Subject: Night search quadcopters for the volunteer brigades

We are the national civil protection agency and buy by open tender. Our volunteer brigades search river banks, quarries and burnt woodland after dark. They need a small quadcopter of the 7-inch class, flown by radio through video goggles, with a nose camera that works at night. We expect to order 3,000 a year. Many will be crashed or lost, so it must be a cheap product, and price weighs heavily in the award.

With its antenna fitted and its propellers free to turn, it must fit a space 450 x 450 x 220 mm. Without battery it may weigh 650 g. Our six-cell packs (22.2 V, 8.4 Ah, 0.9 kg, XT60 plug) are strapped on top with our own straps. Crews will also sling up to 2 kg of radio or first-aid kit under the belly; that sling is not part of this order. So loaded, it needs thrust of at least twice its weight, and 8 minutes of hover with a fifth of the charge left.

It flies in dry weather up to 40 °C and lands on concrete, so whatever touches the ground must be replaceable. The pilot sets the camera by hand anywhere from level to 35° up. A bent arm must be changed with hand tools, without soldering or opening the body.

Our spares must fit: 7-inch propellers with a 5 mm bore, motors with four M3 screws on a 19 mm circle, circuit boards with M3 holes on a 30.5 mm square, and SMA antennas. The goggles take analog video at 5.8 GHz.

The maker will be a drone assembler with a small machine shop. Its suppliers offer casting, moulding, printing, machining, sheet and wire work, heat treatment, coating and electronics assembly. They stock the common metals, plastics and laminates, but no carbon fibre sheet.

**Design reasoning**

## What has to be lifted

I allow 0.60 kg for the aircraft. With the 0.9 kg pack and the 2 kg load that makes 3.50 kg, or 34 N: 8.6 N a rotor in the hover. Twice the weight is 17 N a rotor. I size for 25 N, so that there is thrust left for steering.

Three cases follow:

- **Full thrust:** 25 N up at each motor, which bends the arms.
- **Full thrust without the load:** the aircraft pulls about 6.8 g, and the pack presses on its seat with 0.9 × 6.8 × 9.81 ≈ 60 N. I take 66 N, in case the aircraft comes out lighter.
- **Landing:** the full weight on whatever lies under the belly.

## Four discs round a narrow body

| Choice | Taken | Alternative | Why the alternative loses |
|---|---|---|---|
| Motor spacing | 193 mm along, 223 mm across | Square, same 295 mm diagonal | The front discs come within 1 mm of the top plate's nose corners in plan; now it is over 5 mm |
| Arms | Four separate, alike | One plate with four arms | One bent arm scraps the frame and means opening the body |
| Arm material | Aluminium, 5 mm | Phenolic laminate, 5 mm | About a seventh of the stiffness, so seven times the bending |
| Electronics | Two boards, stacked | One combined board | Motor currents run beside the gyroscope, and one burnt channel scraps everything |

The blades sweep 178 mm, so the discs are 15 mm apart fore and aft and 45 mm apart across. The swept outline is 371 x 401 mm. Diagonal rotors turn the same way; otherwise yaw could not be steered apart from pitch.

## Arms that come out from below

Each arm root lies between the 2.5 mm bottom plate and a 2.5 mm clamp, held by two M3 screws from below. One screw ends in a press nut in the clamp, the other in a post. With both out, the arm slides out sideways, square to the body, while the clamp stays on its neighbour's screws. Drawn out along its own length, a front arm would catch on the camera plate. The outline fits all four corners, since two arms lie on their backs.

The arm is 12 mm wide, with three 5 mm slots to save weight. The worst section is at the inner slot, 85.5 mm from the motor: 25 × 85.5 / (7 × 5² / 6) = 73 MPa, far below the yield of 7075-T6. Over 110 mm, full thrust lifts the motor between 1.2 mm (unslotted) and 2.1 mm (slotted throughout).

Posts hold the top plate 25 mm above the bottom plate. Two 2.5 mm guards under nose and tail take the wear. They keep the 1.65 mm screw heads under the belly 0.85 mm off the ground, and each comes off with two countersunk screws.

## A seat for the pack, a bridge for the sling

The pack lies on a seat of its own, 14 mm above the top plate on four tubes, whose long screws go on into the posts below. On the top plate its foot would be level with the blades, which leave 45 mm between left and right at the narrowest, and a blade can cut a pack open. On the seat its foot is 50.5 mm above the ground, and the blades reach 37.7 mm. At full thrust the arm lifts them by up to 2.1 mm and their tips bend up by about 2.5 mm more, an estimate, which leaves 8 mm. Four slots take two straps up to 20 mm wide, which pass under the seat and so stay above the blades too.

The sling's strap goes up through one of two slots in the middle of the bottom plate, over the 7 mm bridge between them and down through the other; a bent wire draws it through, always with the pack unplugged, for the wire can scratch the lacquer of the board above. Nothing stands out under the belly. At full thrust the load pulls with 2 × 100 / 3.5 = 57 N. That puts about 50 MPa on the bridge and the plate round it, so a jerk five times as hard stays near half the yield of 7075-T6. The speed controller lies 3 mm above the plate; its underside is lacquered and bears no parts over the bridge. The sheets are tumbled before anodising, so that no edge cuts a strap.

## Turning the propellers

The propeller sits directly on an outrunner motor; a reducer would add mass and wear.

| Each rotor | Needs | Has |
|---|---|---|
| Torque, loaded hover | 0.29 × 8.6/25 = 0.10 N m | 0.15 N m rated |
| Torque, 25 N at 21,500 rpm | about 0.29 N m (estimate) | 0.30 N m for ten seconds |
| Motor current, hover | 0.10 / 0.00735 ≈ 14 A | 20 A lasting |

The torque constant comes from 1,300 rpm per volt. The stator, winding and magnets are a bought kit; we make the base, cap, ring and shaft round it. The air gap is 0.25 mm, so both bearing seats are bored in one chucking, and so are the cap's bore and spigot. Two 6 x 12 x 4 mm ball bearings carry the shaft, preloaded by an O-ring.

The moulded blades keep a 0.5 mm trailing edge over their outer part, so that the mould fills. At full speed the root blend sees about 32 MPa, an estimate still to be tested.

## Materials and processes at 3,000 a year

| Pieces | Material | Process and what it asks |
|---|---|---|
| Arms, bottom plate | Aluminium 7075-T6 | Laser cut, drilled or tapped, tumbled, anodised; flat, rounded corners |
| Clamps, top plate, pack seat, guards | Aluminium 6061-T6, 2.5 mm | The same; countersinks keep a 0.9 mm land |
| Camera plates | Phenolic laminate, 2 mm | Routed; inner corners suit a 1.5 mm cutter |
| Posts, seat tubes | Aluminium 6061-T6 | Turned; the posts knurled and tapped |
| Battery pad | EPDM, 1.5 mm | Die cut |
| Motor base, bell cap | Aluminium 7075-T6 | Turned, then milled |
| Rotor ring | Steel 11SMnPb30 | Turned, nickel plated; carries the magnets' flux |
| Shaft | Stainless steel 420 | Turned, hardened, ground |
| Propellers, two of each hand | PA6-GF30 | Moulded, bore reamed |
| Antenna and receiver mounts | TPU | Moulded with 1° draft; give in a crash |
| Two circuit boards | FR4 | Placed and reflowed; the lower one lacquered underneath |

Four propellers an aircraft make 12,000 a year, enough to pay for moulds.

## Seeing and being heard

A bought 19 mm low-light camera hangs between the two side plates on M2 screws, whose friction holds its tilt. The 5.8 GHz transmitter, with its own fan, lies in the rear bay. Its antenna stands behind the body, midway between the rear discs. The 2.4 GHz receiver's antenna lies across the tail below them.

## Current paths

The speed controller is the lower board, close to the motor leads. It bears 80 A lasting. Its transistors are rated 40 V; the full pack gives 25.2 V, and a 1,000 µF capacitor and ceramics should hold braking peaks to about 33 V. Both boards float on silicone dampers, which shield the gyroscope from vibration.

Three 18 AWG leads run along each arm under tape, over the clamp and to the board's edge. Two 12 AWG leads run aft under the top plate and rise through its tail notch to the XT60 plug. The camera wires have slack for the tilt.

## Assembly and repair

1. Bolt arms and clamps to the bottom plate; fit guards and posts.
2. Build the motors, balance their bells and screw them on.
3. Fit the speed controller, solder its leads, then fit the flight controller.
4. Add camera, transmitter, receiver and tail mounts.
5. Close the top plate, screw the pack's seat on over it, stick on the pad, and fit the propellers last.

To change an arm, unwind the tape, take out four motor screws and two root screws, and slide the arm out. The motor stays on its leads. A new motor does need soldering.

## Check against the brief

- **Space, 450 x 450 x 220 mm:** met, 371 x 401 x 197 mm.
- **Mass, 650 g:** 595 g by estimate. Like parts with a carbon frame add up to 470 g; the aluminium adds about 70 g, the pack's seat about 25 g, and I allow 30 g more for leads. The 55 g in hand is under a tenth, so this isn't shown until a finished aircraft is weighed.
- **Thrust, twice the weight:** 4 × 25 / 34 = 2.9 by estimate, in bursts; to be tested. Even twice the weight takes about 36 × 2^1.5 = 102 A, so it lasts only three seconds. Whether that is enough is for you to say; if not, motors, plug, board and leads must be larger.
- **Hover, 8 minutes:** ideal power is about 100 W a rotor. At an overall efficiency of a half the pack gives 800 / 22.2 = 36 A, and 0.8 × 8.4 / 36 h is 11 minutes. To be tested.
- **Camera, level to 35°:** met; the stops are at 13° down and 91.5° up. The night picture, and how much of the propellers shows in it, are to be tested.
- **40 °C, dry:** to be tested. The speed controller has no heat sink and relies on the air of flight; it must not carry 80 A in still air.
- **Landing parts replaceable:** met; the guards' screws lie flush, so they wear too and are changed with them. At a lean of about 1° the heads of the motor screws, 2 mm off the ground, touch as well; they too can be changed.
- **Arm change:** met; six screws come out from below, and the top plate and the solder stay untouched.
- **Spares, plug and video band:** met; 5 mm propeller shaft, 19 mm motor circle, 30.5 mm board square, SMA, XT60, analog 5.8 GHz.
- **Pack and straps:** the seat has slots for two straps and holds the pack above the blades, and the belly has a bridge for the sling. A pack wider than 45 mm can reach over the discs and cost some thrust. A loose pack or load can fall on someone, so both fittings are to be tried with your packs, straps and sling before release.
- **3,000 a year:** the processes suit it.
- **Price:** not costed; parts, moulds and labour must be added up before we tender.

Weak spots that stay open:

- Full power is for bursts only. The motor leads could warm by about 10 K a second and the battery leads by 13 K, and the XT60 plug is rated 60 A. The torque for 25 N is within 4% of the motor's peak by estimate, so it isn't shown; twice the weight takes 0.29 × 17 / 25 = 0.20 N m. Hot leads can start a fire, so the flight controller, which reads the whole current, is set to let a burst last three seconds and then to cut all four motors back together to 60 A within one more; the motor leads gain about 35 K, the battery leads about 45 K. The next burst has to wait a minute. This is to be tested before release. From a nearly empty pack at 18 V hover takes 800 / 18 = 44 A, so 60 A still lifts (60 / 44)^(2/3) = 1.2 times the loaded weight.
- Thrust reaches the lower bearing through the O-ring, so the rotor rises slightly at full power. How far must be measured, and a stiffer ring fitted if the upper bearing loses its preload.
- The lens stands about 5 mm ahead of its side plates and meets an obstacle before they do; the plates must be lengthened past it before release.
- The belly is 2.5 mm off the ground, so a slung load must be laid out beside the aircraft for take-off. Slack line can be drawn into the blades, so your sling must begin with a flat, stiff strap, up to 20 mm wide and 1.2 mm thick, reaching past the discs, to be tried with a dummy load before loaded flights.

design.py (build123d, millimetres) builds the pieces and their assembly, and ends with product, the parts list, where each made piece names the folder of its shop programs. Its other words: bodies: what moves as one, the first standing still; joins: how the copies of a body hold; joints: a tree, each at 0 in the pose drawn; holds_by: the pair that keeps a setting, or hand, or load; stops: copies that meet at the end of a range; cables: drawn only; order: each copy with the way it comes from, and how far; show: about six seconds of the product at work; carries: the load of its use; yearly: how many are made in a year; spec: the ratings, loads, sizes and flows of such a product; drives: what moves each axis; tools: tool points with their payload; balances: it walks, flies, swims or balances. Part 1 of 2:

FILE: design.py
"""7-inch FPV quadcopter with a low-light nose camera: the bare aircraft. Nose along +X, left side +Y."""

import functools
import math

from build123d import *


# ---------------------------------------------------------------- layout
MOTOR_X, MOTOR_Y = 96.5, 111.5
GUARD_T, BOTTOM_T, ARM_T, CLAMP_T, TOP_T, SIDE_T, PAD_T = 2.5, 2.5, 5, 2.5, 2.5, 2, 1.5
LONG_POST = 25
SHORT_POST = LONG_POST - ARM_T - CLAMP_T
Z_BOTTOM = GUARD_T
Z_DECK = Z_BOTTOM + BOTTOM_T
Z_ARM_TOP = Z_DECK + ARM_T
Z_CLAMP_TOP = Z_ARM_TOP + CLAMP_T
Z_TOP = Z_DECK + LONG_POST
Z_ROOF = Z_TOP + TOP_T
SEAT_RISE = 14  # lifts the pack clear of the flexing blades
Z_SEAT = Z_ROOF + SEAT_RISE
NOSE_POST, TAIL_POST = (70, 16), (-88, 9.7)
ROOT_OUTER, ROOT_INNER = (27, 18), (36, 10)  # the two screws of the front left arm
M3_CLEAR, M2_CLEAR, M3_CORE = 3.2, 2.2, 2.5
SUNK_HEAD_D, SUNK_HEAD_H, SUNK_HEAD_RIM, TOP_SCREW_L, GUARD_SCREW_L, SEAT_SCREW_L = 6, 1.7, 0.2, 8, 10, 25  # DIN 7991 M3, tightened to 0.7 N m
M3_SINK = SUNK_HEAD_D + 2 * SUNK_HEAD_RIM  # the heads lie flush; every countersink keeps a land of 0.9 and a rim of 1 or more
PRESS_NUT_HOLE, PRESS_NUT_SHANK, PRESS_NUT_D, PRESS_NUT_H = 4.2, 1.5, 5.6, 1.5  # standard M3 broaching nut
KNURL_BITE = 0.04  # the shank's teeth, 4.7 across, cut their own splines; drawn as a plain press fit
STACK, SMALL_STACK = 30.5, 20  # standard flight stack patterns, M3 and M2

# ---------------------------------------------------------------- plates: corners as (x, y) or (x, y, radius), left half
CORNER_R, WINDOW_R, PAD_CORNER_R, RELIEF_R, SLOT_RELIEF_R, TAB_PLAY = 1.5, 0.8, 0.6, 0.8, 0.5, 0.2
BOTTOM_EDGE = [(84.5, 5, 4), (83, 13, 8), (75, 20, 8), (66, 20.3, 4), (60, 14.5, 4), (46, 14.5, 3), (32, 24, 3), (19, 19.5, 8), (13, 19.2, 8), (8, 17.3, 12),
               (-8, 17.3, 12), (-13, 19.2, 8), (-19, 19.5, 8), (-32, 24, 3), (-47, 11.5, 5), (-70, 11.5, 3), (-76, 14.6, 3), (-91, 14.2, 3), (-94, 7, 3)]
BOTTOM_WINDOWS = [[(45, 0), (49, 6), (74, 6), (77, 0)], [(-44, 0), (-48, 4.5), (-58, 4.5), (-61, 0)], [(-68, 0), (-71, 5), (-84, 5), (-88, 0)]]
STRAP_SLOT, SLING_SLOT_Y = (25, 3.5), 5.25  # for straps up to 20 wide
TOP_EDGE = [(71, 0, 9), (73.5, 8.3, 5), (79.5, 9, 0.9), (79.3, 13, 4), (74.5, 20.3, 5), (66.5, 20.3, 4), (61.5, 14.5, 2), (42, 14.5, 2), (40, 15.6, 2), (33, 15.6, 3), (29, 13.2, 2),
            (-20.5, 13.2, 2), (-24, 22.5, 3), (-30, 22.5, 3), (-34, 17, 4), (-69, 10, 3), (-80, 16.3, 0.9), (-81.5, 14.2, 1), (-92, 14.2, 2), (-93, 5.5, 1), (-85, 5.3, 2), (-81.5, 2.5, 2)]
LATTICE = [[(2.2, 1.8), (12, 1.8), (2.2, 10.3)], [(6.5, 10), (24.3, 10), (15.4, 2.2)], [(18.8, 1.8), (37.3, 1.8), (28.2, 10)]]  # front left; mirrored both ways
TOP_DIAMOND = [(42.3, 0), (46.3, 9.3), (48.2, 9.3)]
TOP_EYE = [(57, 6.3), (60, 8.4), (69.7, 7), (69, 4.5), (64.7, 1.8), (61, 2.2)]
TOP_TAIL_WINDOW = [(-40.5, 0), (-45, 6.5), (-64, 4)]
GILL_X, GILL_Y, GILL_PITCH, GILL_SIZE, GILL_ANGLE = 51.5, 11.4, 5, (3.6, 1.8), 60
TAIL_HOLE_X, TAIL_HOLE_D, TAIL_SCREW_Y = -75.2, 7.5, 6.5
SEAT_EDGE = [(45, 23, 5), (-45, 23, 5)]
SEAT_WINDOWS = [[(26, 9), (7, 9)], [(1, 9), (-18, 9)], [(-24, 9), (-38, 9)]]
SEAT_SLOTS, SEAT_SLOT_Y = (-9, 19.5), 18  # the straps pass between the seat's posts
PAD_EDGE = [(31, 14), (-43, 14)]
NOSE_GUARD_EDGE = [(79, 0, 4), (85.5, 6.5, 2), (85, 12, 5), (76, 20.3, 8), (67, 20.3, 4), (62.5, 14, 2), (65, 5, 3)]
TAIL_GUARD_EDGE = [(-76, 0, 4), (-72, 9, 2), (-77, 15.3, 2), (-91, 14.4, 3), (-94.5, 7, 2), (-91, 0, 4)]
NOSE_GUARD_WINDOW = [(68.5, 6), (67.5, 10.5), (80, 10.5), (80, 6), (75.5, 2)]
TAIL_GUARD_WINDOW = [(-79.5, 0), (-78, 5), (-88.5, 4), (-87.5, 0)]
CLAMP_EDGE = [(40.5, 3, 3), (42.5, 13, 2), (28.8, 24.2, 3), (21.3, 19.7, 2.5), (23.8, 12.5, 3), (29, 4, 3)]

# ---------------------------------------------------------------- arm: its root as the front left one lies, the rest from the motor's axis
ROOT_MIDDLE = ((ROOT_OUTER[0] + ROOT_INNER[0]) / 2, (ROOT_OUTER[1] + ROOT_INNER[1]) / 2)
ARM_ANGLE = math.degrees(math.atan2(MOTOR_Y - ROOT_MIDDLE[1], MOTOR_X - ROOT_MIDDLE[0]))
ARM_LENGTH = math.dist(ROOT_MIDDLE, (MOTOR_X, MOTOR_Y))
ARM_W, ARM_NECK = 12, 7.5
ARM_ROOT = [(21.3, 19.7, 2.5), (23.8, 12.5, 3), (29.5, 0.05, 1), (38.5, 0.05, 1), (41.8, 9.5, 3)]  # the roots butt on the centre line
ARM_HEAD = [(-16.5, ARM_W / 2, 3), (-9.5, 11.2, 3.5), (-5, 10.8, 3), (0, 8.2, 4), (5, 10.8, 3), (9, 11, 3), (11.5, 8.3, 3), (19, 6, 14), (26, 0, 1)]
ARM_EYE = [(8.3, 0, 1.6), (13, 4, 1.6), (19, 2.3, 1.6), (20.6, 0, 1.6)]
ARM_SLOTS, ARM_SLOT_X, ARM_SLOT_PITCH, ARM_SLOT_SIZE = 3, -54, 24, (20, 5)  # under the tape; they lighten the metal arm
MOTOR_PCD, ARM_BORE = 19, 9  # standard motor face: four M3 on a 19 mm circle
TAPE_T = 0.25
WRAP_ROWS = [(9.5 - ARM_LENGTH, CLAMP_T + 2.5), (26 - ARM_LENGTH, 2.3), (-33, 2.3), (-29, 3), (-18, 3)]  # along the arm, room over it

# ---------------------------------------------------------------- camera and its plates (x, z)
CAMERA_W = 19  # standard micro camera, M2 pivots
PIVOT_X, PIVOT_Z, CAMERA_TILT, TILT_MOST = 79, 15.5, 8, 40
TILT_RANGE = (-21, 83.5)
CAMERA_BACK, CAMERA_FRONT, LENS_D, LENS_END, HOOD_D, HOOD_L = -4, 5.5, 12, 20, 14.5, 7
CAMERA_NOSE, CASE_SCREW_PITCH, CASE_SCREW_D = 2.5, 14.6, 2.6
LOCK_RING_D, LOCK_RING_L, LOCK_RING_RIBS = 13.2, 1.5, 24
TILT_SLOT_R, TILT_SLOT_FROM = 5.6, 88
TAB_L, TOP_TABS, BOTTOM_TABS = 4.4, (42.6, NOSE_POST[0]), (50, 78)
SIDE_EDGE = [(TOP_TABS[0] - TAB_L / 2, Z_TOP, 0), (TOP_TABS[0] - TAB_L / 2, 14, 1), (44, 13, 1.5), (44.6, Z_DECK, 0), (83.3, Z_DECK, 0), (87, 13.3, 2), (93.3, 15, 1), (95, 19.5, 2),
             (88.5, 30, 18), (79.8, 32.3, 0.5), (79.8, Z_TOP, 0)]
SIDE_WINDOWS = [[(43, 20.8), (51, 18), (56, 19.3), (57.3, 14.5), (48, 14.5)], [(55.5, 7.3), (60, 11.7), (67.5, 11.7), (67.5, 7.3)]]
SIDE_SLOTS = [(64, 16.3, 8, 3), (52, 27.3, 14, 1.7)]  # x, z, length, width

# ---------------------------------------------------------------- posts
POST_D, POST_WAIST, POST_CONE, POST_THREAD, POST_EDGE = 6, 4.8, 1.2, 8, 0.3
POST_BAND = {LONG_POST: 6.3, SHORT_POST: 5.3}  # the knurled ends

# ---------------------------------------------------------------- motor: z from its seat on the arm
LEAD_IN = 0.3
BEARING_BORE, BEARING_D, BEARING_W, BALL_CIRCLE, BALL_D = 6, 12, 4, 8.7, 1.6  # MR126ZZ
BEARING_SEAT_D, JOURNAL_D = BEARING_D - 0.004, BEARING_BORE - 0.01  # K6 leaves the balls their play, and retaining compound holds the ring hot or cold; the shaft slides in
BASE_T, BASE_RIM_Z, BASE_RIM_D, BASE_FOOT_D, BASE_WINDOW_D, BASE_HUB_D, LEG_W, LEG_ROOT_R = 3.5, 2.5, 30, 27, 26.4, 16.4, 5.4, 1.6
TUBE_D, TUBE_TOP, TUBE_BORE, TUBE_MOUTH, STATOR_SEAT_D, LOWER_BEARING_Z = 13.95, 15.5, 10.6, 12.4, 15.4, 3
STATOR_D, STATOR_BORE, STATOR_Z, STATOR_H, TEETH = 28, 14, 5.5, 8, 12
YOKE_D, TOOTH_W, SHOE_X, SHOE_W, COIL_FROM, COIL_RISE = 17.2, 2.2, 13, 5.8, 9, 1.1
POLES, AIR_GAP, MAGNET_W, GLUE_GAP = 14, 0.25, 5.5, 0.02
BELL_D, RING_BORE, RING_Z, RING_TOP = 33.4, 31.4, 5.4, 14.5
SPIGOT_D, SPIGOT_Z, CAP_ROOM_D, CAP_CEILING = RING_BORE - GLUE_GAP, 11.5, 28.8, 16.6
MAGNET_TOP, MAGNET_SLOT_W = STATOR_Z + STATOR_H, MAGNET_W + 0.06  # the comb on the spigot
PUTTY_W, PUTTY_Z, PUTTY_H = 0.9, 6.5, 3.5  # its amount and place differ from bell to bell
CAP_EDGE_Z, DOME_MIDDLE, DOME_TOP, BOSS_D, PROP_Z = 14.9, (12, 17.1), 18.2, 10, 20
CAP_UNDERSIDE = [(CAP_ROOM_D / 2, 14.7), (11.5, 15.9), (7.5, CAP_CEILING)]
CAP_WINDOWS, WINDOW_APEX, WINDOW_OUTER, WINDOW_HALF_ANGLE, WINDOW_ROUND = 5, 4.5, 14.2, 44, 2.6
CAP_BORE, SHAFT_SEAT_D, COLLAR_D, SHAFT_Z, SHAFT_TOP, SHAFT_THREAD_Z = 5.5, 5.53, 7.6, 2.2, 34, 25
PROP_SHAFT_D, END_THREAD, END_DRILL, SHIM_T = 5, 6, 8, 0.5  # standard M5 propeller shaft
HOLLOW_D, HOLLOW_DEPTH = 2, 8  # the bore in its upper end

# ---------------------------------------------------------------- propeller 7 x 4 x 3
BLADES, HUB_D, HUB_H, HUB_BORE, HUB_DRAFT, CAMBER = 3, 13.6, 7, 5.03, 0.6, 0.045
HUB_EDGE_R, ROOT_BLEND_R = 0.4, 2
HUB_CORE_D, HUB_CORE_R, HUB_CORE_DEPTH = 1.6, 4.5, 4.5  # one behind each root, where the hub is thickest
TAIL_T = 0.5  # the trailing edge of the outer blade: the least land that the mould fills and releases whole
BLADE_ROWS = [  # radius, leading edge y and z, trailing edge y and z, thickness, thickness of the trailing edge
    (3, 4, 4.5, -4, 2.2, 4.4, 2.6), (14, 6.5, 5.9, -6.5, 0.9, 3.3, 0.9), (24, 8.4, 7.1, -8.6, 0.5, 2.0, 0.6), (36, 9.5, 7.4, -8.6, 0.8, 1.6, TAIL_T), (50, 9.4, 7.1, -7.0, 1.8, 1.4, TAIL_T),
    (64, 8.2, 6.5, -5.5, 3.1, 1.2, TAIL_T), (76, 5.5, 5.7, -5.2, 3.7, 1.1, TAIL_T), (84, 2.3, 5.0, -5.6, 3.8, 0.9, TAIL_T), (88.7, -1.0, 4.5, -5.4, 3.9, 0.7, TAIL_T)]
# name, side in x, side in y, hand (1: anticlockwise), angle of a blade, angle of a bell window; diagonal rotors share a hand, or yaw could not be steered apart from pitch
ROTORS = [("front left", 1, 1, 1, 22, -25), ("front right", 1, -1, -1, 238, -75), ("rear right", -1, -1, 1, 300, -35), ("rear left", -1, 1, -1, 85, -95)]

# ---------------------------------------------------------------- stack
BOARD_T, BOARD_HOLE, BOARD_R, FC_SIZE = 1.6, 4, 4, 39
ESC_L, ESC_W, ESC_TAB_X, ESC_TAB_W = 39, 40, -24.2, 19
DAMPER_D, ESC_DAMPER, FC_DAMPER = 6, (3, 4.5), (4.5, 1.4)  # under and over the board
Z_ESC = Z_DECK + ESC_DAMPER[0]
Z_FC = Z_ESC + BOARD_T + ESC_DAMPER[1] + FC_DAMPER[0]
Z_STACK_NUT = Z_FC + BOARD_T + FC_DAMPER[1]
PHASE_PITCH, PHASE_Y, PHASE_HOLE = 4.2, 18.1, 1.5
PHASE_PAD, SOLDER_H = (3, 2.6), 2.2
BATTERY_PAD, BATTERY_LAND, BATTERY_HOLE = (-21.3, 5.8), (4.6, 5.6), 3.3
CAPACITOR_D, CAPACITOR_L, CAPACITOR_X, CAPACITOR_PITCH, CAPACITOR_HOLE = 10, 16, -26, 5, 0.9  # 3.5 mm stay free over its vent
BED_X, BED_SIZE, BED_FLOOR = -35, (9, 8, 2.5), 0.3
Z_CAPACITOR = Z_CLAMP_TOP + BED_FLOOR + CAPACITOR_D / 2
SH_PITCH, SH_WAYS, SH_DEPTH, SH_H, SH_PLUG_OUT, SH_GRIP = 1, 8, 4.25, 2.9, 2, 0.04  # JST SH
HARNESS_X = 19
USB_W, USB_H, USB_DEPTH, USB_DIMPLE_Y, USB_DIMPLE_PITCH = 8.94, 3.2, 7.3, 5, 3.6  # USB-C receptacle
WIRE_PITCH, WIRE_HOLE, WIRE_X = 1.8, 0.7, 17.6
CAMERA_PADS = [(WIRE_X, (k - 6) * WIRE_PITCH) for k in range(3)]
RECEIVER_PADS = [(-WIRE_X, (k - 1.5) * WIRE_PITCH) for k in range(4)]
VIDEO_PADS = [(k * WIRE_PITCH - WIRE_X, 10.2) for k in range(4)]

# ---------------------------------------------------------------- tail
VTX_X, VTX_L, VTX_W, VTX_H, FOAM_T, FAN_X, FAN_D, TIE_X, TIE_W = -64, 37, 29, 13, 1, 8.7, 16, -64.3, 3
Z_VTX = Z_DECK + FOAM_T
VTX_SOCKET_Z, VTX_BEVEL, VTX_VENT_Y, FAN_STRUTS = 10, 2, 10.5, 3
SLEEVE_D, SLEEVE_BORE, MOUNT_DRAFT = 9.2, POST_D - 0.25, 1  # the sleeves stretch over the knurls
SMA_X, SMA_D, SMA_PITCH, SMA_HOLE = -110.5, 6.35, 0.706, 6.5  # SMA, 1/4-36
SMA_HEX, SMA_FLANGE, SMA_BOSS_D = 8, 2, 12  # the flange lies in a hexagon pocket
UPPER_SLEEVE_H, SHELF_Z, SHELF_T, GUSSET_RAMP = 8.5, 24.5, 3, (-104, -100)
MOUNT_CORE = [(-99, 1, 0.8), (-94, 5.6, 0.8), (-94, 8.5, 0.8), (-102, 6.3, 0.8), (-102, 1, 0.8)]  # under each gusset
LOWER_SLEEVE_H, TRAY_FLOOR, TRAY_END, TRAY_HALF = 12, 2, -113.6, 11.5
RECEIVER_X, RECEIVER_SIZE = -98.6, (11, 18, 3.5)
DIPOLE_X, DIPOLE_Z, DIPOLE_L, DIPOLE_D, DIPOLE_BOSS_D, DIPOLE_BOSS_L, DIPOLE_CONE = -109, 13, 64, 3.2, 5, 16, 2
CLIP_W, CLIP_L, CLIP_LIP, CLIP_SQUEEZE, CLIP_CATCH = 8.8, 22, 3, 0.4, 0.9  # seat and mouth are so much narrower than the antenna
STEM_D, STEM_WAY, RADOME_D, RADOME_H = 3.6, [(0, 20), (-3.2, 48), (-4.8, 100), (-5, 153.5)], 17, 12
XT60_W, XT60_T, XT60_L, XT60_COVER, XT60_PITCH = 15.6, 8, 16, 9.5, 7.2  # XT60
XT60_PEAK = (6, 1.5)  # of the seam between plug and cover
XT60_LIP = (0.4, 1.6)  # the grip at the plug's foot: how far it stands out, and its height
XT60_PLACE = Location((-100.8, -3.5, 47.7), (-5, -12, -19))
MOTOR_WIRE, BATTERY_WIRE, CAPACITOR_WIRE, SIGNAL_WIRE = 2, 4.4, 1.5, 0.9
FULL_VOLTS, PEAK_AMPS = 25.2, 42  # six full cells; each motor for ten seconds

BOTTOM = (Align.CENTER, Align.CENTER, Align.MIN)
TOP = (Align.CENTER, Align.CENTER, Align.MAX)


# ================================================================ helpers
def both_sides(*spots):
    return [(x, side * y) for x, y in spots for side in (1, -1)]


def aft(spot):
    return (-spot[0], spot[1])


def whole(half):
    """The corners of a figure that is symmetric about X, from those of its left half."""
    return [*half, *[(c[0], -c[1], *c[2:]) for c in reversed(half) if c[1]]]


def figure(corners, radius=CORNER_R):
    """A polygon with rounded corners, as a face."""
    with BuildSketch() as sketch:
        with BuildLine():
            ends = []
            for before, corner, after in zip([corners[-1], *corners], corners, [*corners[1:], corners[0]]):
                r, at = corner[2] if len(corner) > 2 else radius, Vector(corner[:2])
                back, on = (Vector(before[:2]) - at).normalized(), (Vector(after[:2]) - at).normalized()
                half = math.acos(back.dot(on)) / 2
                ends.append((at + back * (r / math.tan(half)), at + on * (r / math.tan(half))))
                if r:
                    ThreePointArc(ends[-1][0], at + (back + on).normalized() * (r / math.sin(half) - r), ends[-1][1])
            for a, b in zip(ends, [*ends[1:], ends[0]]):
                Line(a[1], b[0])
        make_face()
    face = sketch.face()
    return face if face.normal_at().Z > 0 else -face


def on_arm(along, across):
    """A point of the front left arm, given from its motor's axis."""
    point = Vector(along, across).rotate(Axis.Z, ARM_ANGLE)
    return (MOTOR_X + point.X, MOTOR_Y + point.Y)


def from_motor(x, y):
    """A point of the aircraft along and across the front left arm, from its motor's axis."""
    point = Vector(x - MOTOR_X, y - MOTOR_Y).rotate(Axis.Z, -ARM_ANGLE)
    return (point.X, point.Y)


def tab_slots(places):
    """Slots for the camera plates' tabs, relieved at their corners."""
    with BuildSketch() as sketch:
        with Locations(*both_sides(*[(x, (CAMERA_W + SIDE_T) / 2) for x in places])):
            Rectangle(TAB_L + TAB_PLAY, SIDE_T + TAB_PLAY)
            with GridLocations(TAB_L + TAB_PLAY - 2 * SLOT_RELIEF_R, 0, 2, 1):
                SlotCenterToCenter(SIDE_T + TAB_PLAY, 2 * SLOT_RELIEF_R, rotation=90)
    return sketch.sketch


def in_pairs(windows, ahead=1):
    """Each window on the left and on the right; ahead = -1 mirrors them into the rear half."""
    return [[(x * ahead, y * side) for x, y in window] for window in windows for side in (1, -1)]


def turned(profile):
    """A solid of revolution about Z from (radius, z) points."""
    with BuildPart() as part:
        with BuildSketch(Plane.XZ):
            with BuildLine():
                Polyline(*profile, close=True)
            make_face()
        revolve(axis=Axis.Z)
    return part.part


STACK_HOLES = both_sides((STACK / 2, STACK / 2), (-STACK / 2, STACK / 2))
TOP_WINDOWS = in_pairs(LATTICE, -1) + in_pairs([*LATTICE, TOP_EYE]) + [whole(TOP_DIAMOND), whole(TOP_TAIL_WINDOW)]
LONG_POSTS = both_sides(NOSE_POST, TAIL_POST)
SHORT_POSTS = both_sides(ROOT_INNER, aft(ROOT_OUTER))
PRESS_NUTS = both_sides(ROOT_OUTER, aft(ROOT_INNER))


# ================================================================ frame
def make_bottom_plate():
    with BuildPart() as part:
        with BuildSketch():
            add(figure(whole(BOTTOM_EDGE)))
            add([figure(whole(window)) for window in BOTTOM_WINDOWS], mode=Mode.SUBTRACT)
            add(tab_slots(BOTTOM_TABS), mode=Mode.SUBTRACT)
            with Locations(*both_sides((0, SLING_SLOT_Y))):  # the sling's strap goes over the bridge between them
                SlotOverall(*STRAP_SLOT, mode=Mode.SUBTRACT)
        extrude(amount=BOTTOM_T)
        with Locations(*LONG_POSTS, *SHORT_POSTS, *PRESS_NUTS):
            Hole(M3_CLEAR / 2)
        with Locations(*STACK_HOLES):  # tapped M3: the stack screws are drawn tight in the plate, and stand as studs
            Hole(1.5)
        with GridLocations(SMALL_STACK, SMALL_STACK, 2, 2):
            Hole(M2_CLEAR / 2)
    return part.part


def make_top_plate():
    with BuildPart() as part:
        with BuildSketch():
            add(figure(whole(TOP_EDGE)))
            add([figure(window, WINDOW_R) for window in TOP_WINDOWS], mode=Mode.SUBTRACT)
            add(tab_slots(TOP_TABS), mode=Mode.SUBTRACT)
            for side in (1, -1):
                with Locations(*[(GILL_X + k * GILL_PITCH, side * GILL_Y) for k in range(3)]):
                    SlotOverall(*GILL_SIZE, rotation=side * GILL_ANGLE, mode=Mode.SUBTRACT)
            with Locations((TAIL_HOLE_X, 0)):
                Circle(TAIL_HOLE_D / 2, mode=Mode.SUBTRACT)
        extrude(amount=TOP_T)
        with Locations(*both_sides((TAIL_HOLE_X, TAIL_SCREW_Y))):
            Hole(M2_CLEAR / 2)
        with Locations(*SHORT_POSTS):  # the seat's screws pass through here
            Hole(M3_CLEAR / 2)
        with Locations(*[(x, y, TOP_T) for x, y in LONG_POSTS]):
            CounterSinkHole(M3_CLEAR / 2, M3_SINK / 2, counter_sink_angle=90)
    return part.part


def make_pack_seat():
    """Carries the pack above the blades. The pack's straps pass through the slots and under the seat."""
    with BuildPart() as part:
        with BuildSketch():
            add(figure(whole(SEAT_EDGE)))
            add([figure(whole(window)) for window in SEAT_WINDOWS], mode=Mode.SUBTRACT)
            with Locations(*both_sides(*[(x, SEAT_SLOT_Y) for x in SEAT_SLOTS])):
                SlotOverall(*STRAP_SLOT, mode=Mode.SUBTRACT)
        extrude(amount=TOP_T)
        with Locations(*[(x, y, TOP_T) for x, y in SHORT_POSTS]):
            CounterSinkHole(M3_CLEAR / 2, M3_SINK / 2, counter_sink_angle=90)
    return part.part


def make_seat_post():
    """A plain tube; the seat's screw goes through it and the top plate into a short post."""
    with BuildPart() as part:
        Cylinder(POST_D / 2, SEAT_RISE, align=BOTTOM)
        Hole(M3_CLEAR / 2)
    return part.part


def make_battery_pad():
    with BuildPart() as part:
        with BuildSketch():
            add(figure(whole(PAD_EDGE), PAD_CORNER_R))
            add([figure(whole(window)) for window in SEAT_WINDOWS], mode=Mode.SUBTRACT)
        extrude(amount=PAD_T)
    return part.part


def guard(edge, window, post):
    """A skid under the bottom plate. It lies here with its countersinks up."""
    with BuildPart() as part:
        with BuildSketch():
            add(figure(whole(edge)))
            add(figure(whole(window)), mode=Mode.SUBTRACT)
        extrude(amount=GUARD_T)
        with Locations(*[(x, y, GUARD_T) for x, y in both_sides(post)]):
            CounterSinkHole(M3_CLEAR / 2, M3_SINK / 2, counter_sink_angle=90)
    return part.part


def make_nose_guard():
    return guard(NOSE_GUARD_EDGE, NOSE_GUARD_WINDOW, NOSE_POST)


def make_tail_guard():
    return guard(TAIL_GUARD_EDGE, TAIL_GUARD_WINDOW, TAIL_POST)


def clamp(nut, post):
    """Lies on the roots of two arms, with two press nuts and two posts."""
    with BuildPart() as part:
        extrude(figure(whole(CLAMP_EDGE)), amount=CLAMP_T)
        with Locations(*both_sides(nut)):
            Hole(PRESS_NUT_HOLE / 2)
        with Locations(*both_sides(post)):
            Hole(M3_CLEAR / 2)
    return part.part


def make_front_clamp():
    return clamp(ROOT_OUTER, ROOT_INNER)


def make_rear_clamp():
    return clamp(ROOT_INNER, ROOT_OUTER)


def make_arm():
    """Along X from its motor's axis, which is the way of the sheet's grain. One arm serves all four corners: two of them lie on their backs."""
    root = [(*from_motor(x, y), r) for x, y, r in ARM_ROOT]
    blade = [(along, -across, r) for along, across, r in whole([(ARM_NECK - ARM_LENGTH, ARM_W / 2, 4), *ARM_HEAD])]
    with BuildPart() as part:
        with BuildSketch():
            add(figure(root + blade))
            add(figure(whole(ARM_EYE)), mode=Mode.SUBTRACT)
            with Locations((ARM_SLOT_X, 0)), GridLocations(ARM_SLOT_PITCH, 0, ARM_SLOTS, 1):
                SlotOverall(*ARM_SLOT_SIZE, mode=Mode.SUBTRACT)
        extrude(amount=ARM_T)
        Hole(ARM_BORE / 2)
        with Locations(from_motor(*ROOT_OUTER), from_motor(*ROOT_INNER)):
            Hole(M3_CLEAR / 2)
        with PolarLocations(MOTOR_PCD / 2, 4, start_angle=45):
            Hole(M3_CLEAR / 2)
    return part.part


def make_camera_plate():
    """Drawn flat: X along the aircraft, Y its height."""
    rear = SIDE_EDGE[0][0]
    with BuildPart() as part:
        with BuildSketch():
            add(figure(SIDE_EDGE))
            for places, edge, height in ((TOP_TABS, Z_TOP, TOP_T), (BOTTOM_TABS, Z_DECK, BOTTOM_T)):
                with Locations(*[(x, edge) for x in places]):
                    RectangleRounded(TAB_L, 2 * height - 0.2, 0.5)
                roots = [x + side * (TAB_L / 2 + RELIEF_R) for x in places for side in (1, -1)]
                with Locations(*[(x, edge) for x in roots if x > rear]):
                    Circle(RELIEF_R, mode=Mode.SUBTRACT)
            with Locations((SIDE_EDGE[-1][0] - RELIEF_R, Z_TOP)):
                Circle(RELIEF_R, mode=Mode.SUBTRACT)
            add([figure(window, WINDOW_R) for window in SIDE_WINDOWS], mode=Mode.SUBTRACT)
            for x, z, length, width in SIDE_SLOTS:
                with Locations((x, z)):
                    SlotOverall(length, width, mode=Mode.SUBTRACT)
            with BuildLine(mode=Mode.PRIVATE):
                way = CenterArc((PIVOT_X, PIVOT_Z), TILT_SLOT_R, TILT_SLOT_FROM, TILT_MOST)
            SlotArc(way, M2_CLEAR, mode=Mode.SUBTRACT)
        extrude(amount=SIDE_T)
        with Locations((PIVOT_X, PIVOT_Z)):
            Hole(M2_CLEAR / 2)
    return part.part


def post_outline(length):
    """(radius, z) of a post from end to end."""
    r, band = POST_D / 2, POST_BAND[length]
    half = [(r - POST_EDGE, 0), (r, POST_EDGE), (r, band), (POST_WAIST / 2, band + POST_CONE)]
    return half + [(radius, length - z) for radius, z in reversed(half)]


def post(length):
    with BuildPart() as part:
        add(turned([(0, 0), *post_outline(length), (0, length)]))
        Hole(M3_CORE / 2)
        with Locations(Location((0, 0, length)), Location((0, 0, 0), (180, 0, 0))):
            CounterSinkHole(1.5, 1.7, depth=POST_THREAD, counter_sink_angle=90)
    return part.part


def make_long_post():
    return post(LONG_POST)


def make_short_post():
    return post(SHORT_POST)


def make_lead_wrap():
    """Tape round an arm and its three leads. X along the arm from the motor's axis, z = 0 on the arm's top."""
    with BuildPart() as part:
        for grow, mode in ((TAPE_T, Mode.ADD), (0, Mode.SUBTRACT)):
            side, crown = ARM_W / 2 + grow, 1.75 * MOTOR_WIRE + grow / 2
            for along, room in WRAP_ROWS:
                with BuildSketch(Plane.YZ.offset(along)):
                    Polygon((-side, -ARM_T - grow), (side, -ARM_T - grow), (side, grow / 2), (crown, room + grow), (-crown, room + grow), (-side, grow / 2), align=None)
            loft(ruled=True, mode=mode)
    return part.part


# ================================================================ motor
BASE_OUTSIDE = [(BASE_RIM_D / 2, BASE_T), (STATOR_SEAT_D / 2, BASE_T), (STATOR_SEAT_D / 2, STATOR_Z), (TUBE_D / 2, STATOR_Z), (TUBE_D / 2, TUBE_TOP - LEAD_IN), (TUBE_D / 2 - LEAD_IN, TUBE_TOP)]
BASE_UPPER_SEAT = [(BEARING_SEAT_D / 2 + LEAD_IN, TUBE_TOP), (BEARING_SEAT_D / 2, TUBE_TOP - LEAD_IN), (BEARING_SEAT_D / 2, TUBE_TOP - BEARING_W), (TUBE_BORE / 2, TUBE_TOP - BEARING_W)]
BASE_LOWER_SEAT = [(TUBE_MOUTH / 2, 0), (TUBE_MOUTH / 2, LOWER_BEARING_Z - 2 * LEAD_IN), (BEARING_SEAT_D / 2, LOWER_BEARING_Z), (BEARING_SEAT_D / 2, LOWER_BEARING_Z + BEARING_W), (TUBE_BORE / 2, LOWER_BEARING_Z + BEARING_W)]
BASE_FOOT = [(BASE_FOOT_D / 2, 0), (BASE_FOOT_D / 2, BASE_RIM_Z), (BASE_RIM_D / 2, BASE_RIM_Z)]


def between_legs(outer_d):
    """The four openings between the legs of a motor base, out to that diameter."""
    with BuildSketch() as sketch:
        Circle(outer_d / 2)
        Circle(BASE_HUB_D / 2, mode=Mode.SUBTRACT)
        for angle in (45, -45):
            Rectangle(2 * outer_d, LEG_W, rotation=angle, mode=Mode.SUBTRACT)
        fillet(sketch.vertices(), LEG_ROOT_R)
    return sketch.sketch


def make_motor_base():
    """Four legs; a rim joins the two between which the leads leave."""
    with BuildPart() as part:
        add(turned(BASE_FOOT + BASE_OUTSIDE + BASE_UPPER_SEAT + BASE_LOWER_SEAT[::-1]))
        extrude(between_legs(BASE_RIM_D + 2), amount=BASE_RIM_Z, mode=Mode.SUBTRACT)
        extrude(between_legs(BASE_WINDOW_D), amount=BASE_T, mode=Mode.SUBTRACT)
        extrude(between_legs(BASE_RIM_D + 2).faces().sort_by(Axis.X)[1:], amount=BASE_T, mode=Mode.SUBTRACT)
        with PolarLocations(MOTOR_PCD / 2, 4, start_angle=45):
            Cylinder(1.5, BASE_T, align=BOTTOM, mode=Mode.SUBTRACT)
    return part.part


def cap_windows():
    reach = 2 * WINDOW_OUTER
    with BuildSketch() as window:
        Circle(WINDOW_OUTER)
        flank = reach * math.tan(math.radians(WINDOW_HALF_ANGLE))
        Polygon((WINDOW_APEX, 0), (WINDOW_APEX + reach, -flank), (WINDOW_APEX + reach, flank), align=None, mode=Mode.INTERSECT)
        fillet(window.vertices().filter_by(lambda v: abs(v.Y) > 1 or v.X < WINDOW_APEX + 1), WINDOW_ROUND)
    with BuildSketch() as sketch:
        with PolarLocations(0, CAP_WINDOWS):
            add(window.sketch)
    return sketch.sketch


def magnet_slot():
    """The gap between two fingers of the comb; it runs out on both sides of the spigot."""
    with BuildSketch() as sketch:
        with Locations(((CAP_ROOM_D + SPIGOT_D) / 4 - 0.2, 0)):
            RectangleRounded(6, MAGNET_SLOT_W, 1.6)
    return sketch.sketch


def make_bell_cap():
    """Its spigot centres the ring over 3 mm, and ends in a comb that sets the magnets' pitch and height and takes their torque."""
    with BuildPart() as part:
        with BuildSketch(Plane.XZ):
            with BuildLine():
                Polyline((BOSS_D / 2, DOME_TOP), (BOSS_D / 2, PROP_Z), (CAP_BORE / 2, PROP_Z), (CAP_BORE / 2, CAP_CEILING + LEAD_IN), (CAP_BORE / 2 + LEAD_IN, CAP_CEILING), *CAP_UNDERSIDE[::-1],
                         (CAP_ROOM_D / 2, SPIGOT_Z), (SPIGOT_D / 2 - LEAD_IN, SPIGOT_Z), (SPIGOT_D / 2, SPIGOT_Z + LEAD_IN), (SPIGOT_D / 2, RING_TOP), (BELL_D / 2, RING_TOP), (BELL_D / 2, CAP_EDGE_Z))
                ThreePointArc((BELL_D / 2, CAP_EDGE_Z), DOME_MIDDLE, (BOSS_D / 2, DOME_TOP))
            make_face()
        revolve(axis=Axis.Z)
        extrude(cap_windows(), amount=PROP_Z, mode=Mode.SUBTRACT)
        with BuildSketch():
            with PolarLocations(0, POLES):
                add(magnet_slot())
        extrude(amount=MAGNET_TOP, mode=Mode.SUBTRACT)
    return part.part


def make_rotor_ring():
    with BuildPart() as part:
        with Locations((0, 0, RING_Z)):
            Cylinder(BELL_D / 2, RING_TOP - RING_Z, align=BOTTOM)
        Hole(RING_BORE / 2)
        chamfer(part.edges().filter_by(GeomType.CIRCLE).group_by(Axis.Z)[-1].sort_by(SortBy.RADIUS)[0], LEAD_IN)
    return part.part


SHAFT_JOURNAL = [(JOURNAL_D / 2 - LEAD_IN, SHAFT_Z), (JOURNAL_D / 2, SHAFT_Z + LEAD_IN), (JOURNAL_D / 2, TUBE_TOP), (COLLAR_D / 2, TUBE_TOP)]
SHAFT_NOSE = [(PROP_SHAFT_D / 2 - 0.6, SHAFT_TOP), (PROP_SHAFT_D / 2, SHAFT_TOP - 0.6), (PROP_SHAFT_D / 2, PROP_Z - 0.1), (SHAFT_SEAT_D / 2, PROP_Z - 0.7), (SHAFT_SEAT_D / 2, CAP_CEILING), (COLLAR_D / 2, CAP_CEILING)]


def drill_point(d):
    return d / 2 / math.tan(math.radians(59))


def make_motor_shaft():
    """The collar stands on the upper bearing. The nut clamps propeller and cap against it with 1 kN, whose friction carries three times the peak torque."""
    hollow = [(HOLLOW_D / 2, SHAFT_TOP), (HOLLOW_D / 2, SHAFT_TOP - HOLLOW_DEPTH), (0, SHAFT_TOP - HOLLOW_DEPTH - drill_point(HOLLOW_D))]
    end_hole = [(0, SHAFT_Z + END_DRILL + drill_point(M3_CORE)), (M3_CORE / 2, SHAFT_Z + END_DRILL), (M3_CORE / 2, SHAFT_Z + END_THREAD), (1.5, SHAFT_Z + END_THREAD), (1.5, SHAFT_Z)]
    return turned(end_hole + SHAFT_JOURNAL + SHAFT_NOSE[::-1] + hollow)


def make_stator_core():
    with BuildPart() as part:
        with BuildSketch(Plane.XY.offset(STATOR_Z)):
            Circle(YOKE_D / 2)
            with PolarLocations(SHOE_X, TEETH):
                Rectangle(SHOE_X, TOOTH_W, align=(Align.MAX, Align.CENTER))
                Rectangle(2, SHOE_W, align=(Align.MIN, Align.CENTER))
            Circle(STATOR_D / 2, mode=Mode.INTERSECT)
        extrude(amount=STATOR_H)
        with Locations(Location((0, 0, STATOR_Z), (180, 0, 0))):
            CounterSinkHole(STATOR_BORE / 2, STATOR_BORE / 2 + LEAD_IN, counter_sink_angle=90)
    return part.part


def make_stator_winding():
    """Twelve coils of four layers, and the ring of their connections under them."""
    layer = (SHOE_X - COIL_FROM) / 4
    with BuildPart() as coil:
        for k in range(4):
            start, width = COIL_FROM + k * layer, 4.4 + 0.5 * k
            with BuildSketch(Plane.YZ.offset(start)):
                with Locations((0, STATOR_Z + STATOR_H / 2)):
                    RectangleRounded(width, STATOR_H + 2 * COIL_RISE - 0.4 * (k % 2), 1.6)
                    Rectangle(TOOTH_W, STATOR_H, mode=Mode.SUBTRACT)
            extrude(amount=layer)
    with BuildPart() as part:
        with BuildSketch(Plane.XY.offset(STATOR_Z - 1)):
            Circle(COIL_FROM + 0.6)
            Circle(COIL_FROM - 0.5, mode=Mode.SUBTRACT)
        extrude(amount=0.8)
        with PolarLocations(0, TEETH):
            add(coil.part)
    return part.part


def ring_lining(width, z, height):
    """What is bonded into the ring's bore: an arc with parallel flanks, on the +X side."""
    with BuildPart() as part:
        with BuildSketch(Plane.XY.offset(z)):
            Circle(RING_BORE / 2 - GLUE_GAP)
            Circle(STATOR_D / 2 + AIR_GAP, mode=Mode.SUBTRACT)
            Rectangle(RING_BORE, width, align=(Align.MIN, Align.CENTER), mode=Mode.INTERSECT)
        extrude(amount=height)
    return part.part


def make_magnet():
    return ring_lining(MAGNET_W, STATOR_Z, STATOR_H)


def make_balancing_putty():
    """Pressed between two magnets on the balancing machine, until the finished bell meets grade G6.3 (0.06 g mm)."""
    return ring_lining(PUTTY_W, PUTTY_Z, PUTTY_H)


def make_bearing_inner():
    with BuildPart() as part:
        bore = BEARING_BORE / 2
        add(turned([(bore, 0.2), (bore + 0.2, 0), (3.85, 0), (3.85, BEARING_W), (bore + 0.2, BEARING_W), (bore, BEARING_W - 0.2)]))
        with Locations((0, 0, BEARING_W / 2)):
            Torus(BALL_CIRCLE / 2, BALL_D / 2 + 0.02, mode=Mode.SUBTRACT)
    return part.part


def make_bearing_outer():
    """With its balls and shields."""
    with BuildPart() as part:
        half = [(4, 0.3), (5.2, 0.3), (5.2, 0), (BEARING_D / 2 - 0.2, 0), (BEARING_D / 2, 0.2)]
        add(turned(half + [(r, BEARING_W - z) for r, z in reversed(half)]))
        with Locations((0, 0, BEARING_W / 2)):
            Torus(BALL_CIRCLE / 2, BALL_D / 2)
    return part.part


def make_o_ring():
    with BuildPart() as part:
        Torus(BEARING_BORE / 2 + 0.5, 0.5)  # squeezed by a fifth between shim and bearing, it preloads both bearings
    return part.part


def make_shim():
    return turned([(1.55, 0), (4, 0), (4, SHIM_T), (1.55, SHIM_T)])


# ================================================================ propeller
def aerofoil(row, stations=10):
    """A blade's section: NACA four-digit thickness on an arched camber line, with a round nose and a thin, rounded tail."""
    radius, lead_y, lead_z, trail_y, trail_z, thick, tail = row
    way = Vector(0, trail_y - lead_y, trail_z - lead_z)
    chord, points = way.length - tail / 2, []
    for k in range(-stations, stations + 1):  # from the tail along the face, round the nose, and home along the back
        s = (k / stations) ** 2
        depth = tail * s + (thick - 0.3 * tail) * (2.969 * math.sqrt(s) - 1.26 * s - 3.516 * s ** 2 + 2.843 * s ** 3 - 1.036 * s ** 4)
        points.append((chord * s, 4 * CAMBER * chord * s * (1 - s) + math.copysign(depth / 2, k)))
    skin = Edge.make_spline(points, parameters=list(range(len(points))))
    end = Edge.make_bezier(skin @ 1, skin @ 1 + (skin % 1) * 0.7 * tail, skin @ 0 - (skin % 0) * 0.7 * tail, skin @ 0)
    return Plane((radius, lead_y, lead_z), x_dir=way, z_dir=(-1, 0, 0)) * Face(Wire([skin, end]))


def blade():
    with BuildPart() as part:
        loft([aerofoil(row) for row in BLADE_ROWS])
    return part.part


@functools.cache
def make_propeller_ccw():
    """Each blade swells to an oval root, whose blend takes the hub's whole height and runs out on its two faces. Full speed and thrust put 32 MPa on it."""
    lean, spare, one_blade = math.tan(math.radians(HUB_DRAFT)), ROOT_BLEND_R + 1, blade()
    with BuildPart() as part:
        with Locations((0, 0, -spare)):
            Cone(HUB_D / 2 + spare * lean, HUB_D / 2 - (HUB_H + spare) * lean, HUB_H + 2 * spare, align=BOTTOM, rotation=(0, 0, 62))
        with PolarLocations(0, BLADES):
            add(one_blade)
        fillet(part.edges(Select.NEW), ROOT_BLEND_R)
        with Locations(Location((0, 0, HUB_H)), Location((0, 0, 0), (180, 0, 0))):
            Cylinder(HUB_D / 2 + ROOT_BLEND_R, spare, align=BOTTOM, mode=Mode.SUBTRACT)
        fillet(part.faces().filter_by(Plane.XY).sort_by(Axis.Z)[-1].edges(), HUB_EDGE_R)
        Hole(HUB_BORE / 2)  # reamed, which takes the central gate away
        with Locations((0, 0, HUB_H)), PolarLocations(HUB_CORE_R, BLADES):
            Cone(HUB_CORE_D / 2 - 2 * HUB_CORE_DEPTH * lean, HUB_CORE_D / 2, HUB_CORE_DEPTH, align=TOP, mode=Mode.SUBTRACT)
    return part.part


def make_propeller_cw():
    with BuildPart() as part:
        add(mirror(make_propeller_ccw(), about=Plane.XZ, mode=Mode.PRIVATE))
    return part.part


# ================================================================ stack
def phase_pad(sx, sy, k):
    """Pad k of the motor at that corner; 0 is the pad nearest the corner."""
    return (sx * (2.5 - k) * PHASE_PITCH, sy * PHASE_Y)


PHASE_PADS = [phase_pad(sx, sy, k) for _, sx, sy, *_ in ROTORS for k in range(3)]
ESC_HOLES = [(PHASE_HOLE, PHASE_PADS), (BATTERY_HOLE, both_sides(BATTERY_PAD)), (CAPACITOR_HOLE, both_sides((BATTERY_PAD[0], CAPACITOR_PITCH / 2)))]
ESC_EDGE = [(ESC_L / 2, ESC_W / 2, BOARD_R), (-ESC_L / 2, ESC_W / 2, BOARD_R), (-ESC_L / 2, ESC_TAB_W / 2, 1), (ESC_TAB_X, ESC_TAB_W / 2, 2)]
FC_EDGE = [(FC_SIZE / 2, FC_SIZE / 2, BOARD_R), (-FC_SIZE / 2, FC_SIZE / 2, BOARD_R)]


def board(edge, holes):
    with BuildPart() as part:
        extrude(figure(whole(edge)), amount=BOARD_T)
        for d, spots in [(BOARD_HOLE, STACK_HOLES), *holes]:
            with Locations(*spots):
                Hole(d / 2)
    return part.part


def make_speed_controller():
    return board(ESC_EDGE, ESC_HOLES)


def make_flight_controller():
    return board(FC_EDGE, [(WIRE_HOLE, CAMERA_PADS + RECEIVER_PADS + VIDEO_PADS)])


def make_solder_joint():
    """The bead on a motor pad, in which a lead ends."""
    with BuildPart() as part:
        Box(PHASE_PAD[0] - 0.2, PHASE_PAD[1] - 0.2, SOLDER_H, align=BOTTOM)
        fillet(part.edges().filter_by(lambda edge: edge.center().Z > 0), 0.9)
    return part.part


def damper(under, over):
    """A grommet buttoned into a board whose underside is z = 0."""
    r, neck, top = DAMPER_D / 2, BOARD_HOLE / 2, BOARD_T + over
    return turned([(1.5, -under), (r - 0.4, -under), (r, 0.4 - under), (r, 0), (neck, 0), (neck, BOARD_T), (r, BOARD_T), (r, top - 0.4), (r - 0.4, top), (1.5, top)])


def make_lower_damper():
    return damper(*ESC_DAMPER)


def make_upper_damper():
    return damper(*FC_DAMPER)


def make_capacitor():
    """Lies along -X from its sealed end. Two stranded leads join it to the board, which floats on its dampers."""
    with BuildPart() as part:
        Cylinder(CAPACITOR_D / 2, CAPACITOR_L, align=TOP, rotation=(0, 90, 0))
        fillet(part.edges().filter_by(GeomType.CIRCLE), 0.6)
    return part.part


def make_capacitor_bed():
    """A bead of elastic adhesive on the rear clamp, into which the can is laid."""
    with BuildPart() as part:
        Box(*BED_SIZE, align=BOTTOM)
        with Locations((0, 0, BED_FLOOR + CAPACITOR_D / 2)):
            Cylinder(CAPACITOR_D / 2, CAPACITOR_L, rotation=(0, 90, 0), mode=Mode.SUBTRACT)
    return part.part


def make_harness_socket():
    """Stands on z = 0 with its mouth at x = 0."""
    width = (SH_WAYS + 2) * SH_PITCH
    with BuildPart() as part:
        Box(SH_DEPTH, width, SH_H, align=(Align.MAX, Align.CENTER, Align.MIN))
        with Locations((0, 0, SH_H / 2)):
            Box(3, width - 1.4, 1.9, align=(Align.MAX, Align.CENTER, Align.CENTER), mode=Mode.SUBTRACT)
    return part.part

def make_harness_plug():
    width = (SH_WAYS + 2) * SH_PITCH
    with BuildPart() as part:
        with Locations((0, 0, SH_H / 2)):
            Box(3, width - 1.4 + SH_GRIP, 1.9, align=(Align.MAX, Align.CENTER, Align.CENTER))
            Box(SH_PLUG_OUT, width, SH_H - 0.2, align=(Align.MIN, Align.CENTER, Align.CENTER))
    return part.part


def make_usb_socket():
    """Stands on z = 0 with its mouth at y = 0."""
    mouth = Plane.XZ.shift_origin((0, 0, USB_H / 2))
    with BuildPart() as part:
        with BuildSketch(mouth):
            RectangleRounded(USB_W, USB_H, 1.3)
        extrude(amount=-USB_DEPTH)
        with BuildSketch(mouth):
            RectangleRounded(USB_W - 0.6, USB_H - 0.6, 1)
            Rectangle(6.7, 0.7, mode=Mode.SUBTRACT)
        extrude(amount=-6.2, mode=Mode.SUBTRACT)
        with Locations((0, USB_DIMPLE_Y, USB_H)), GridLocations(USB_DIMPLE_PITCH, 0, 2, 1):  # the two dimples that hold the tongue in its shell
            Cone(0.35, 0.55, 0.15, align=TOP, mode=Mode.SUBTRACT)
    return part.part


def xt60_outline(inset=0.0):
    """Keyed by two bevelled corners on the minus side."""
    w, t = XT60_W / 2 - inset, XT60_T / 2 - inset
    return figure([(t, -w), (t, w - 2.4), (t - 2.4, w), (2.4 - t, w), (-t, w - 2.4), (-t, -w)], 0.5)


def xt60_peak(across):
    """The cover's point on each broad face."""
    width, height = XT60_PEAK
    with BuildPart() as part:
        with BuildSketch(Plane.YZ):
            with Locations((-0.8, XT60_COVER)):
                Polygon((-width / 2, 0), (width / 2, 0), (0, height), align=None)
        extrude(amount=across / 2, both=True)
        Box(XT60_T - 2, XT60_W, XT60_L, align=BOTTOM, mode=Mode.SUBTRACT)
    return part.part


def make_battery_plug():
    with BuildPart() as part:
        extrude(Plane.XY.offset(XT60_COVER) * xt60_outline(), amount=XT60_L)
        lip_out, lip_h = XT60_LIP
        loft([Plane.XY.offset(XT60_COVER + z) * xt60_outline(inset) for z, inset in ((0, -lip_out), (lip_h, -lip_out), (lip_h + 2 * lip_out, 0))], ruled=True)
        extrude(Plane.XY.offset(XT60_COVER + XT60_L) * xt60_outline(0.8), amount=-8, mode=Mode.SUBTRACT)
        with Locations((0, 0, XT60_COVER - 4)), GridLocations(0, XT60_PITCH, 1, 2):
            Cylinder(1.75, XT60_L + 3, align=BOTTOM)
        with Locations((0, -0.8, XT60_COVER + 4.2)), GridLocations(XT60_T, 0, 2, 1):
            Box(0.6, 10, 3, mode=Mode.SUBTRACT)
        add(xt60_peak(XT60_T + 2), mode=Mode.SUBTRACT)
    return part.part


def make_plug_cover():
    with BuildPart() as part:
        extrude(xt60_outline(), amount=XT60_COVER)
        add(xt60_peak(XT60_T))
        with GridLocations(0, XT60_PITCH, 1, 2):
            Cylinder(BATTERY_WIRE / 2 + 0.2, XT60_COVER - 3, align=BOTTOM, mode=Mode.SUBTRACT)
            Hole(1.75)
        with Locations(*[(0, -0.8, z) for z in (2.5, 4.5, 6.5)]), GridLocations(XT60_T, 0, 2, 1):
            Box(0.6, 8, 0.9, mode=Mode.SUBTRACT)
    return part.part


# ================================================================ camera: about its pivot, looking along +X
def make_camera():
    with BuildPart() as part:
        with BuildSketch(Plane.YZ.offset(CAMERA_BACK)):
            RectangleRounded(CAMERA_W, CAMERA_W, 1.5)
        extrude(amount=CAMERA_FRONT - CAMERA_BACK)
        for x, size, corner in ((CAMERA_FRONT, CAMERA_W, 1.5), (CAMERA_FRONT + CAMERA_NOSE, LENS_D + 1.5, 5)):
            with BuildSketch(Plane.YZ.offset(x)):
                RectangleRounded(size, size, corner)
        loft()
        with BuildSketch(Plane.YZ.offset(CAMERA_FRONT + CAMERA_NOSE)):  # the ribbed ring that locks the focus
            Circle(LOCK_RING_D / 2)
            with PolarLocations(LOCK_RING_D / 2, LOCK_RING_RIBS):
                Rectangle(0.4, 0.7, mode=Mode.SUBTRACT)
        extrude(amount=LOCK_RING_L)
        with Locations(Plane.YZ.offset(CAMERA_FRONT)), GridLocations(CASE_SCREW_PITCH, CASE_SCREW_PITCH, 2, 2):  # the case's four screws, sunk in its corners
            Cylinder(CASE_SCREW_D / 2 + 0.2, CAMERA_NOSE, align=BOTTOM, mode=Mode.SUBTRACT)
            Cone(CASE_SCREW_D / 2, CASE_SCREW_D / 2 - 0.3, 0.6, align=BOTTOM)
            for turn in (45, -45):
                Box(1.5, 0.4, 1, align=BOTTOM, rotation=(0, 0, turn), mode=Mode.SUBTRACT)
        with BuildSketch(Plane.YZ.offset(CAMERA_FRONT)):
            Circle(LENS_D / 2)
        extrude(amount=LENS_END, mode=Mode.SUBTRACT)
        with Locations(Plane.XZ.offset(CAMERA_W / 2), Plane.ZX.offset(CAMERA_W / 2)):
            Hole(1, 4.5)
        with Locations((CAMERA_BACK, 0, 4)):  # the plug of its lead
            Box(2.5, 5.5, 3, align=(Align.MAX, Align.CENTER, Align.CENTER))
    return part.part


def make_lens():
    """Along Z, from the camera's pivot. A retaining ring lies sunk in the hood's mouth."""
    hood, r = LENS_END - HOOD_L, HOOD_D / 2
    mouth = [(r, LENS_END - 0.4), (r - 0.4, LENS_END), (r - 0.9, LENS_END), (r - 0.9, LENS_END - 0.6), (r - 1.4, LENS_END - 0.6), (r - 1.4, LENS_END - 1.6), (0, LENS_END - 1.6)]
    return turned([(0, CAMERA_FRONT), (LENS_D / 2, CAMERA_FRONT), (LENS_D / 2, hood - 1), (r, hood), *mouth])


def make_lens_glass():
    r, seat = HOOD_D / 2 - 1.4, LENS_END - 1.6
    with BuildPart() as part:
        with BuildSketch(Plane.XZ):
            with BuildLine():
                Polyline((0, seat + 1.4), (0, seat), (r, seat), (r, seat + 0.4))
                TangentArc((0, seat + 1.4), (r, seat + 0.4), tangent=(1, 0))
            make_face()
        revolve(axis=Axis.Z)
    return part.part


# ================================================================ tail
def make_video_transmitter():
    """A finned case with a fan in its front half."""
    with BuildPart() as part:
        with BuildSketch():
            RectangleRounded(VTX_L, VTX_W, 2)
        extrude(amount=VTX_H)
        with Locations((0, 0, VTX_H)), GridLocations(0, VTX_W, 1, 2):
            Box(VTX_L, VTX_BEVEL * math.sqrt(2), VTX_BEVEL * math.sqrt(2), rotation=(45, 0, 0), mode=Mode.SUBTRACT)
        with BuildSketch(Plane.XY.offset(4.5)):  # the seam at its board
            RectangleRounded(VTX_L + 2, VTX_W + 2, 2)
            RectangleRounded(VTX_L - 0.8, VTX_W - 0.8, 1.6, mode=Mode.SUBTRACT)
        extrude(amount=1.2, mode=Mode.SUBTRACT)
        with Locations((-2.5, 0, VTX_H)), GridLocations(0, 3, 1, 8):
            Box(VTX_L / 2, 1.8, 4.5, align=(Align.MAX, Align.CENTER, Align.MAX), mode=Mode.SUBTRACT)
        with Locations(*[(FAN_X, side * VTX_VENT_Y, VTX_H) for side in (1, -1)]):  # a vent along each side of the fan
            Box(FAN_D, 1.2, 3, align=TOP, mode=Mode.SUBTRACT)
        with BuildSketch(Plane.XY.offset(VTX_H)):
            with Locations((FAN_X, 0)):
                Circle(FAN_D / 2)
        extrude(amount=-4.5, mode=Mode.SUBTRACT)
        with Locations((FAN_X, 0, VTX_H - 4.5)):
            Cylinder(3.5, 4, align=BOTTOM)
            with PolarLocations(5.2, 11):
                Box(5, 0.6, 3.2, align=BOTTOM, rotation=(0, 0, 30))
        with Locations((FAN_X, 0, VTX_H)), PolarLocations(FAN_D / 4 + 1, FAN_STRUTS, start_angle=60):
            Box(FAN_D / 2, 1.4, 0.8, align=TOP)
        with Locations((VTX_L / 2, VIDEO_PADS[0][1], VTX_SOCKET_Z)):  # the plug of its lead
            Box(2, 2.8, 5.5, align=(Align.MIN, Align.CENTER, Align.CENTER))
        with Locations((-VTX_L / 2, 0, 7)):  # MMCX plug
            Cylinder(1.4, 3, align=TOP, rotation=(0, 90, 0))
    return part.part


def make_transmitter_tape():
    with BuildPart() as part:
        Box(VTX_L - 4, 20, FOAM_T, align=BOTTOM)
    return part.part


def make_cable_tie():
    """Round the transmitter and the waist of the bottom plate."""
    waist, top = min(c[1] for c in BOTTOM_EDGE if -75 < c[0] < 0), Z_VTX + VTX_H
    loop = [(waist, Z_BOTTOM), (VTX_W / 2, Z_VTX), (VTX_W / 2, top - VTX_BEVEL), (VTX_W / 2 - VTX_BEVEL, top)]
    with BuildPart() as part:
        with BuildSketch(Plane.YZ):
            inside = Polygon(*loop, *[(-y, z) for y, z in reversed(loop)], align=None)
            offset(amount=0.9)
            add(inside, mode=Mode.SUBTRACT)
        extrude(amount=TIE_W / 2, both=True)
        with Locations((0, VTX_W / 2, top - 4.5)):
            Box(TIE_W + 1.6, 3.6, 4.5, align=(Align.CENTER, Align.MIN, Align.CENTER))
    return part.part


def tapered(corners, z0, z1):
    """A figure raised or sunk from z0 to z1, narrowing by the draft."""
    face = Plane.XY.offset(z0) * figure(corners)
    return extrude(face if z1 > z0 else -face, amount=abs(z1 - z0), taper=MOUNT_DRAFT)


def mount_cores():
    """They hollow the antenna mount's gussets from below."""
    return [tapered([(x, side * y, r) for x, y, r in MOUNT_CORE[::side]], SHELF_Z - SMA_FLANGE, SHELF_Z + SHELF_T) for side in (1, -1)]
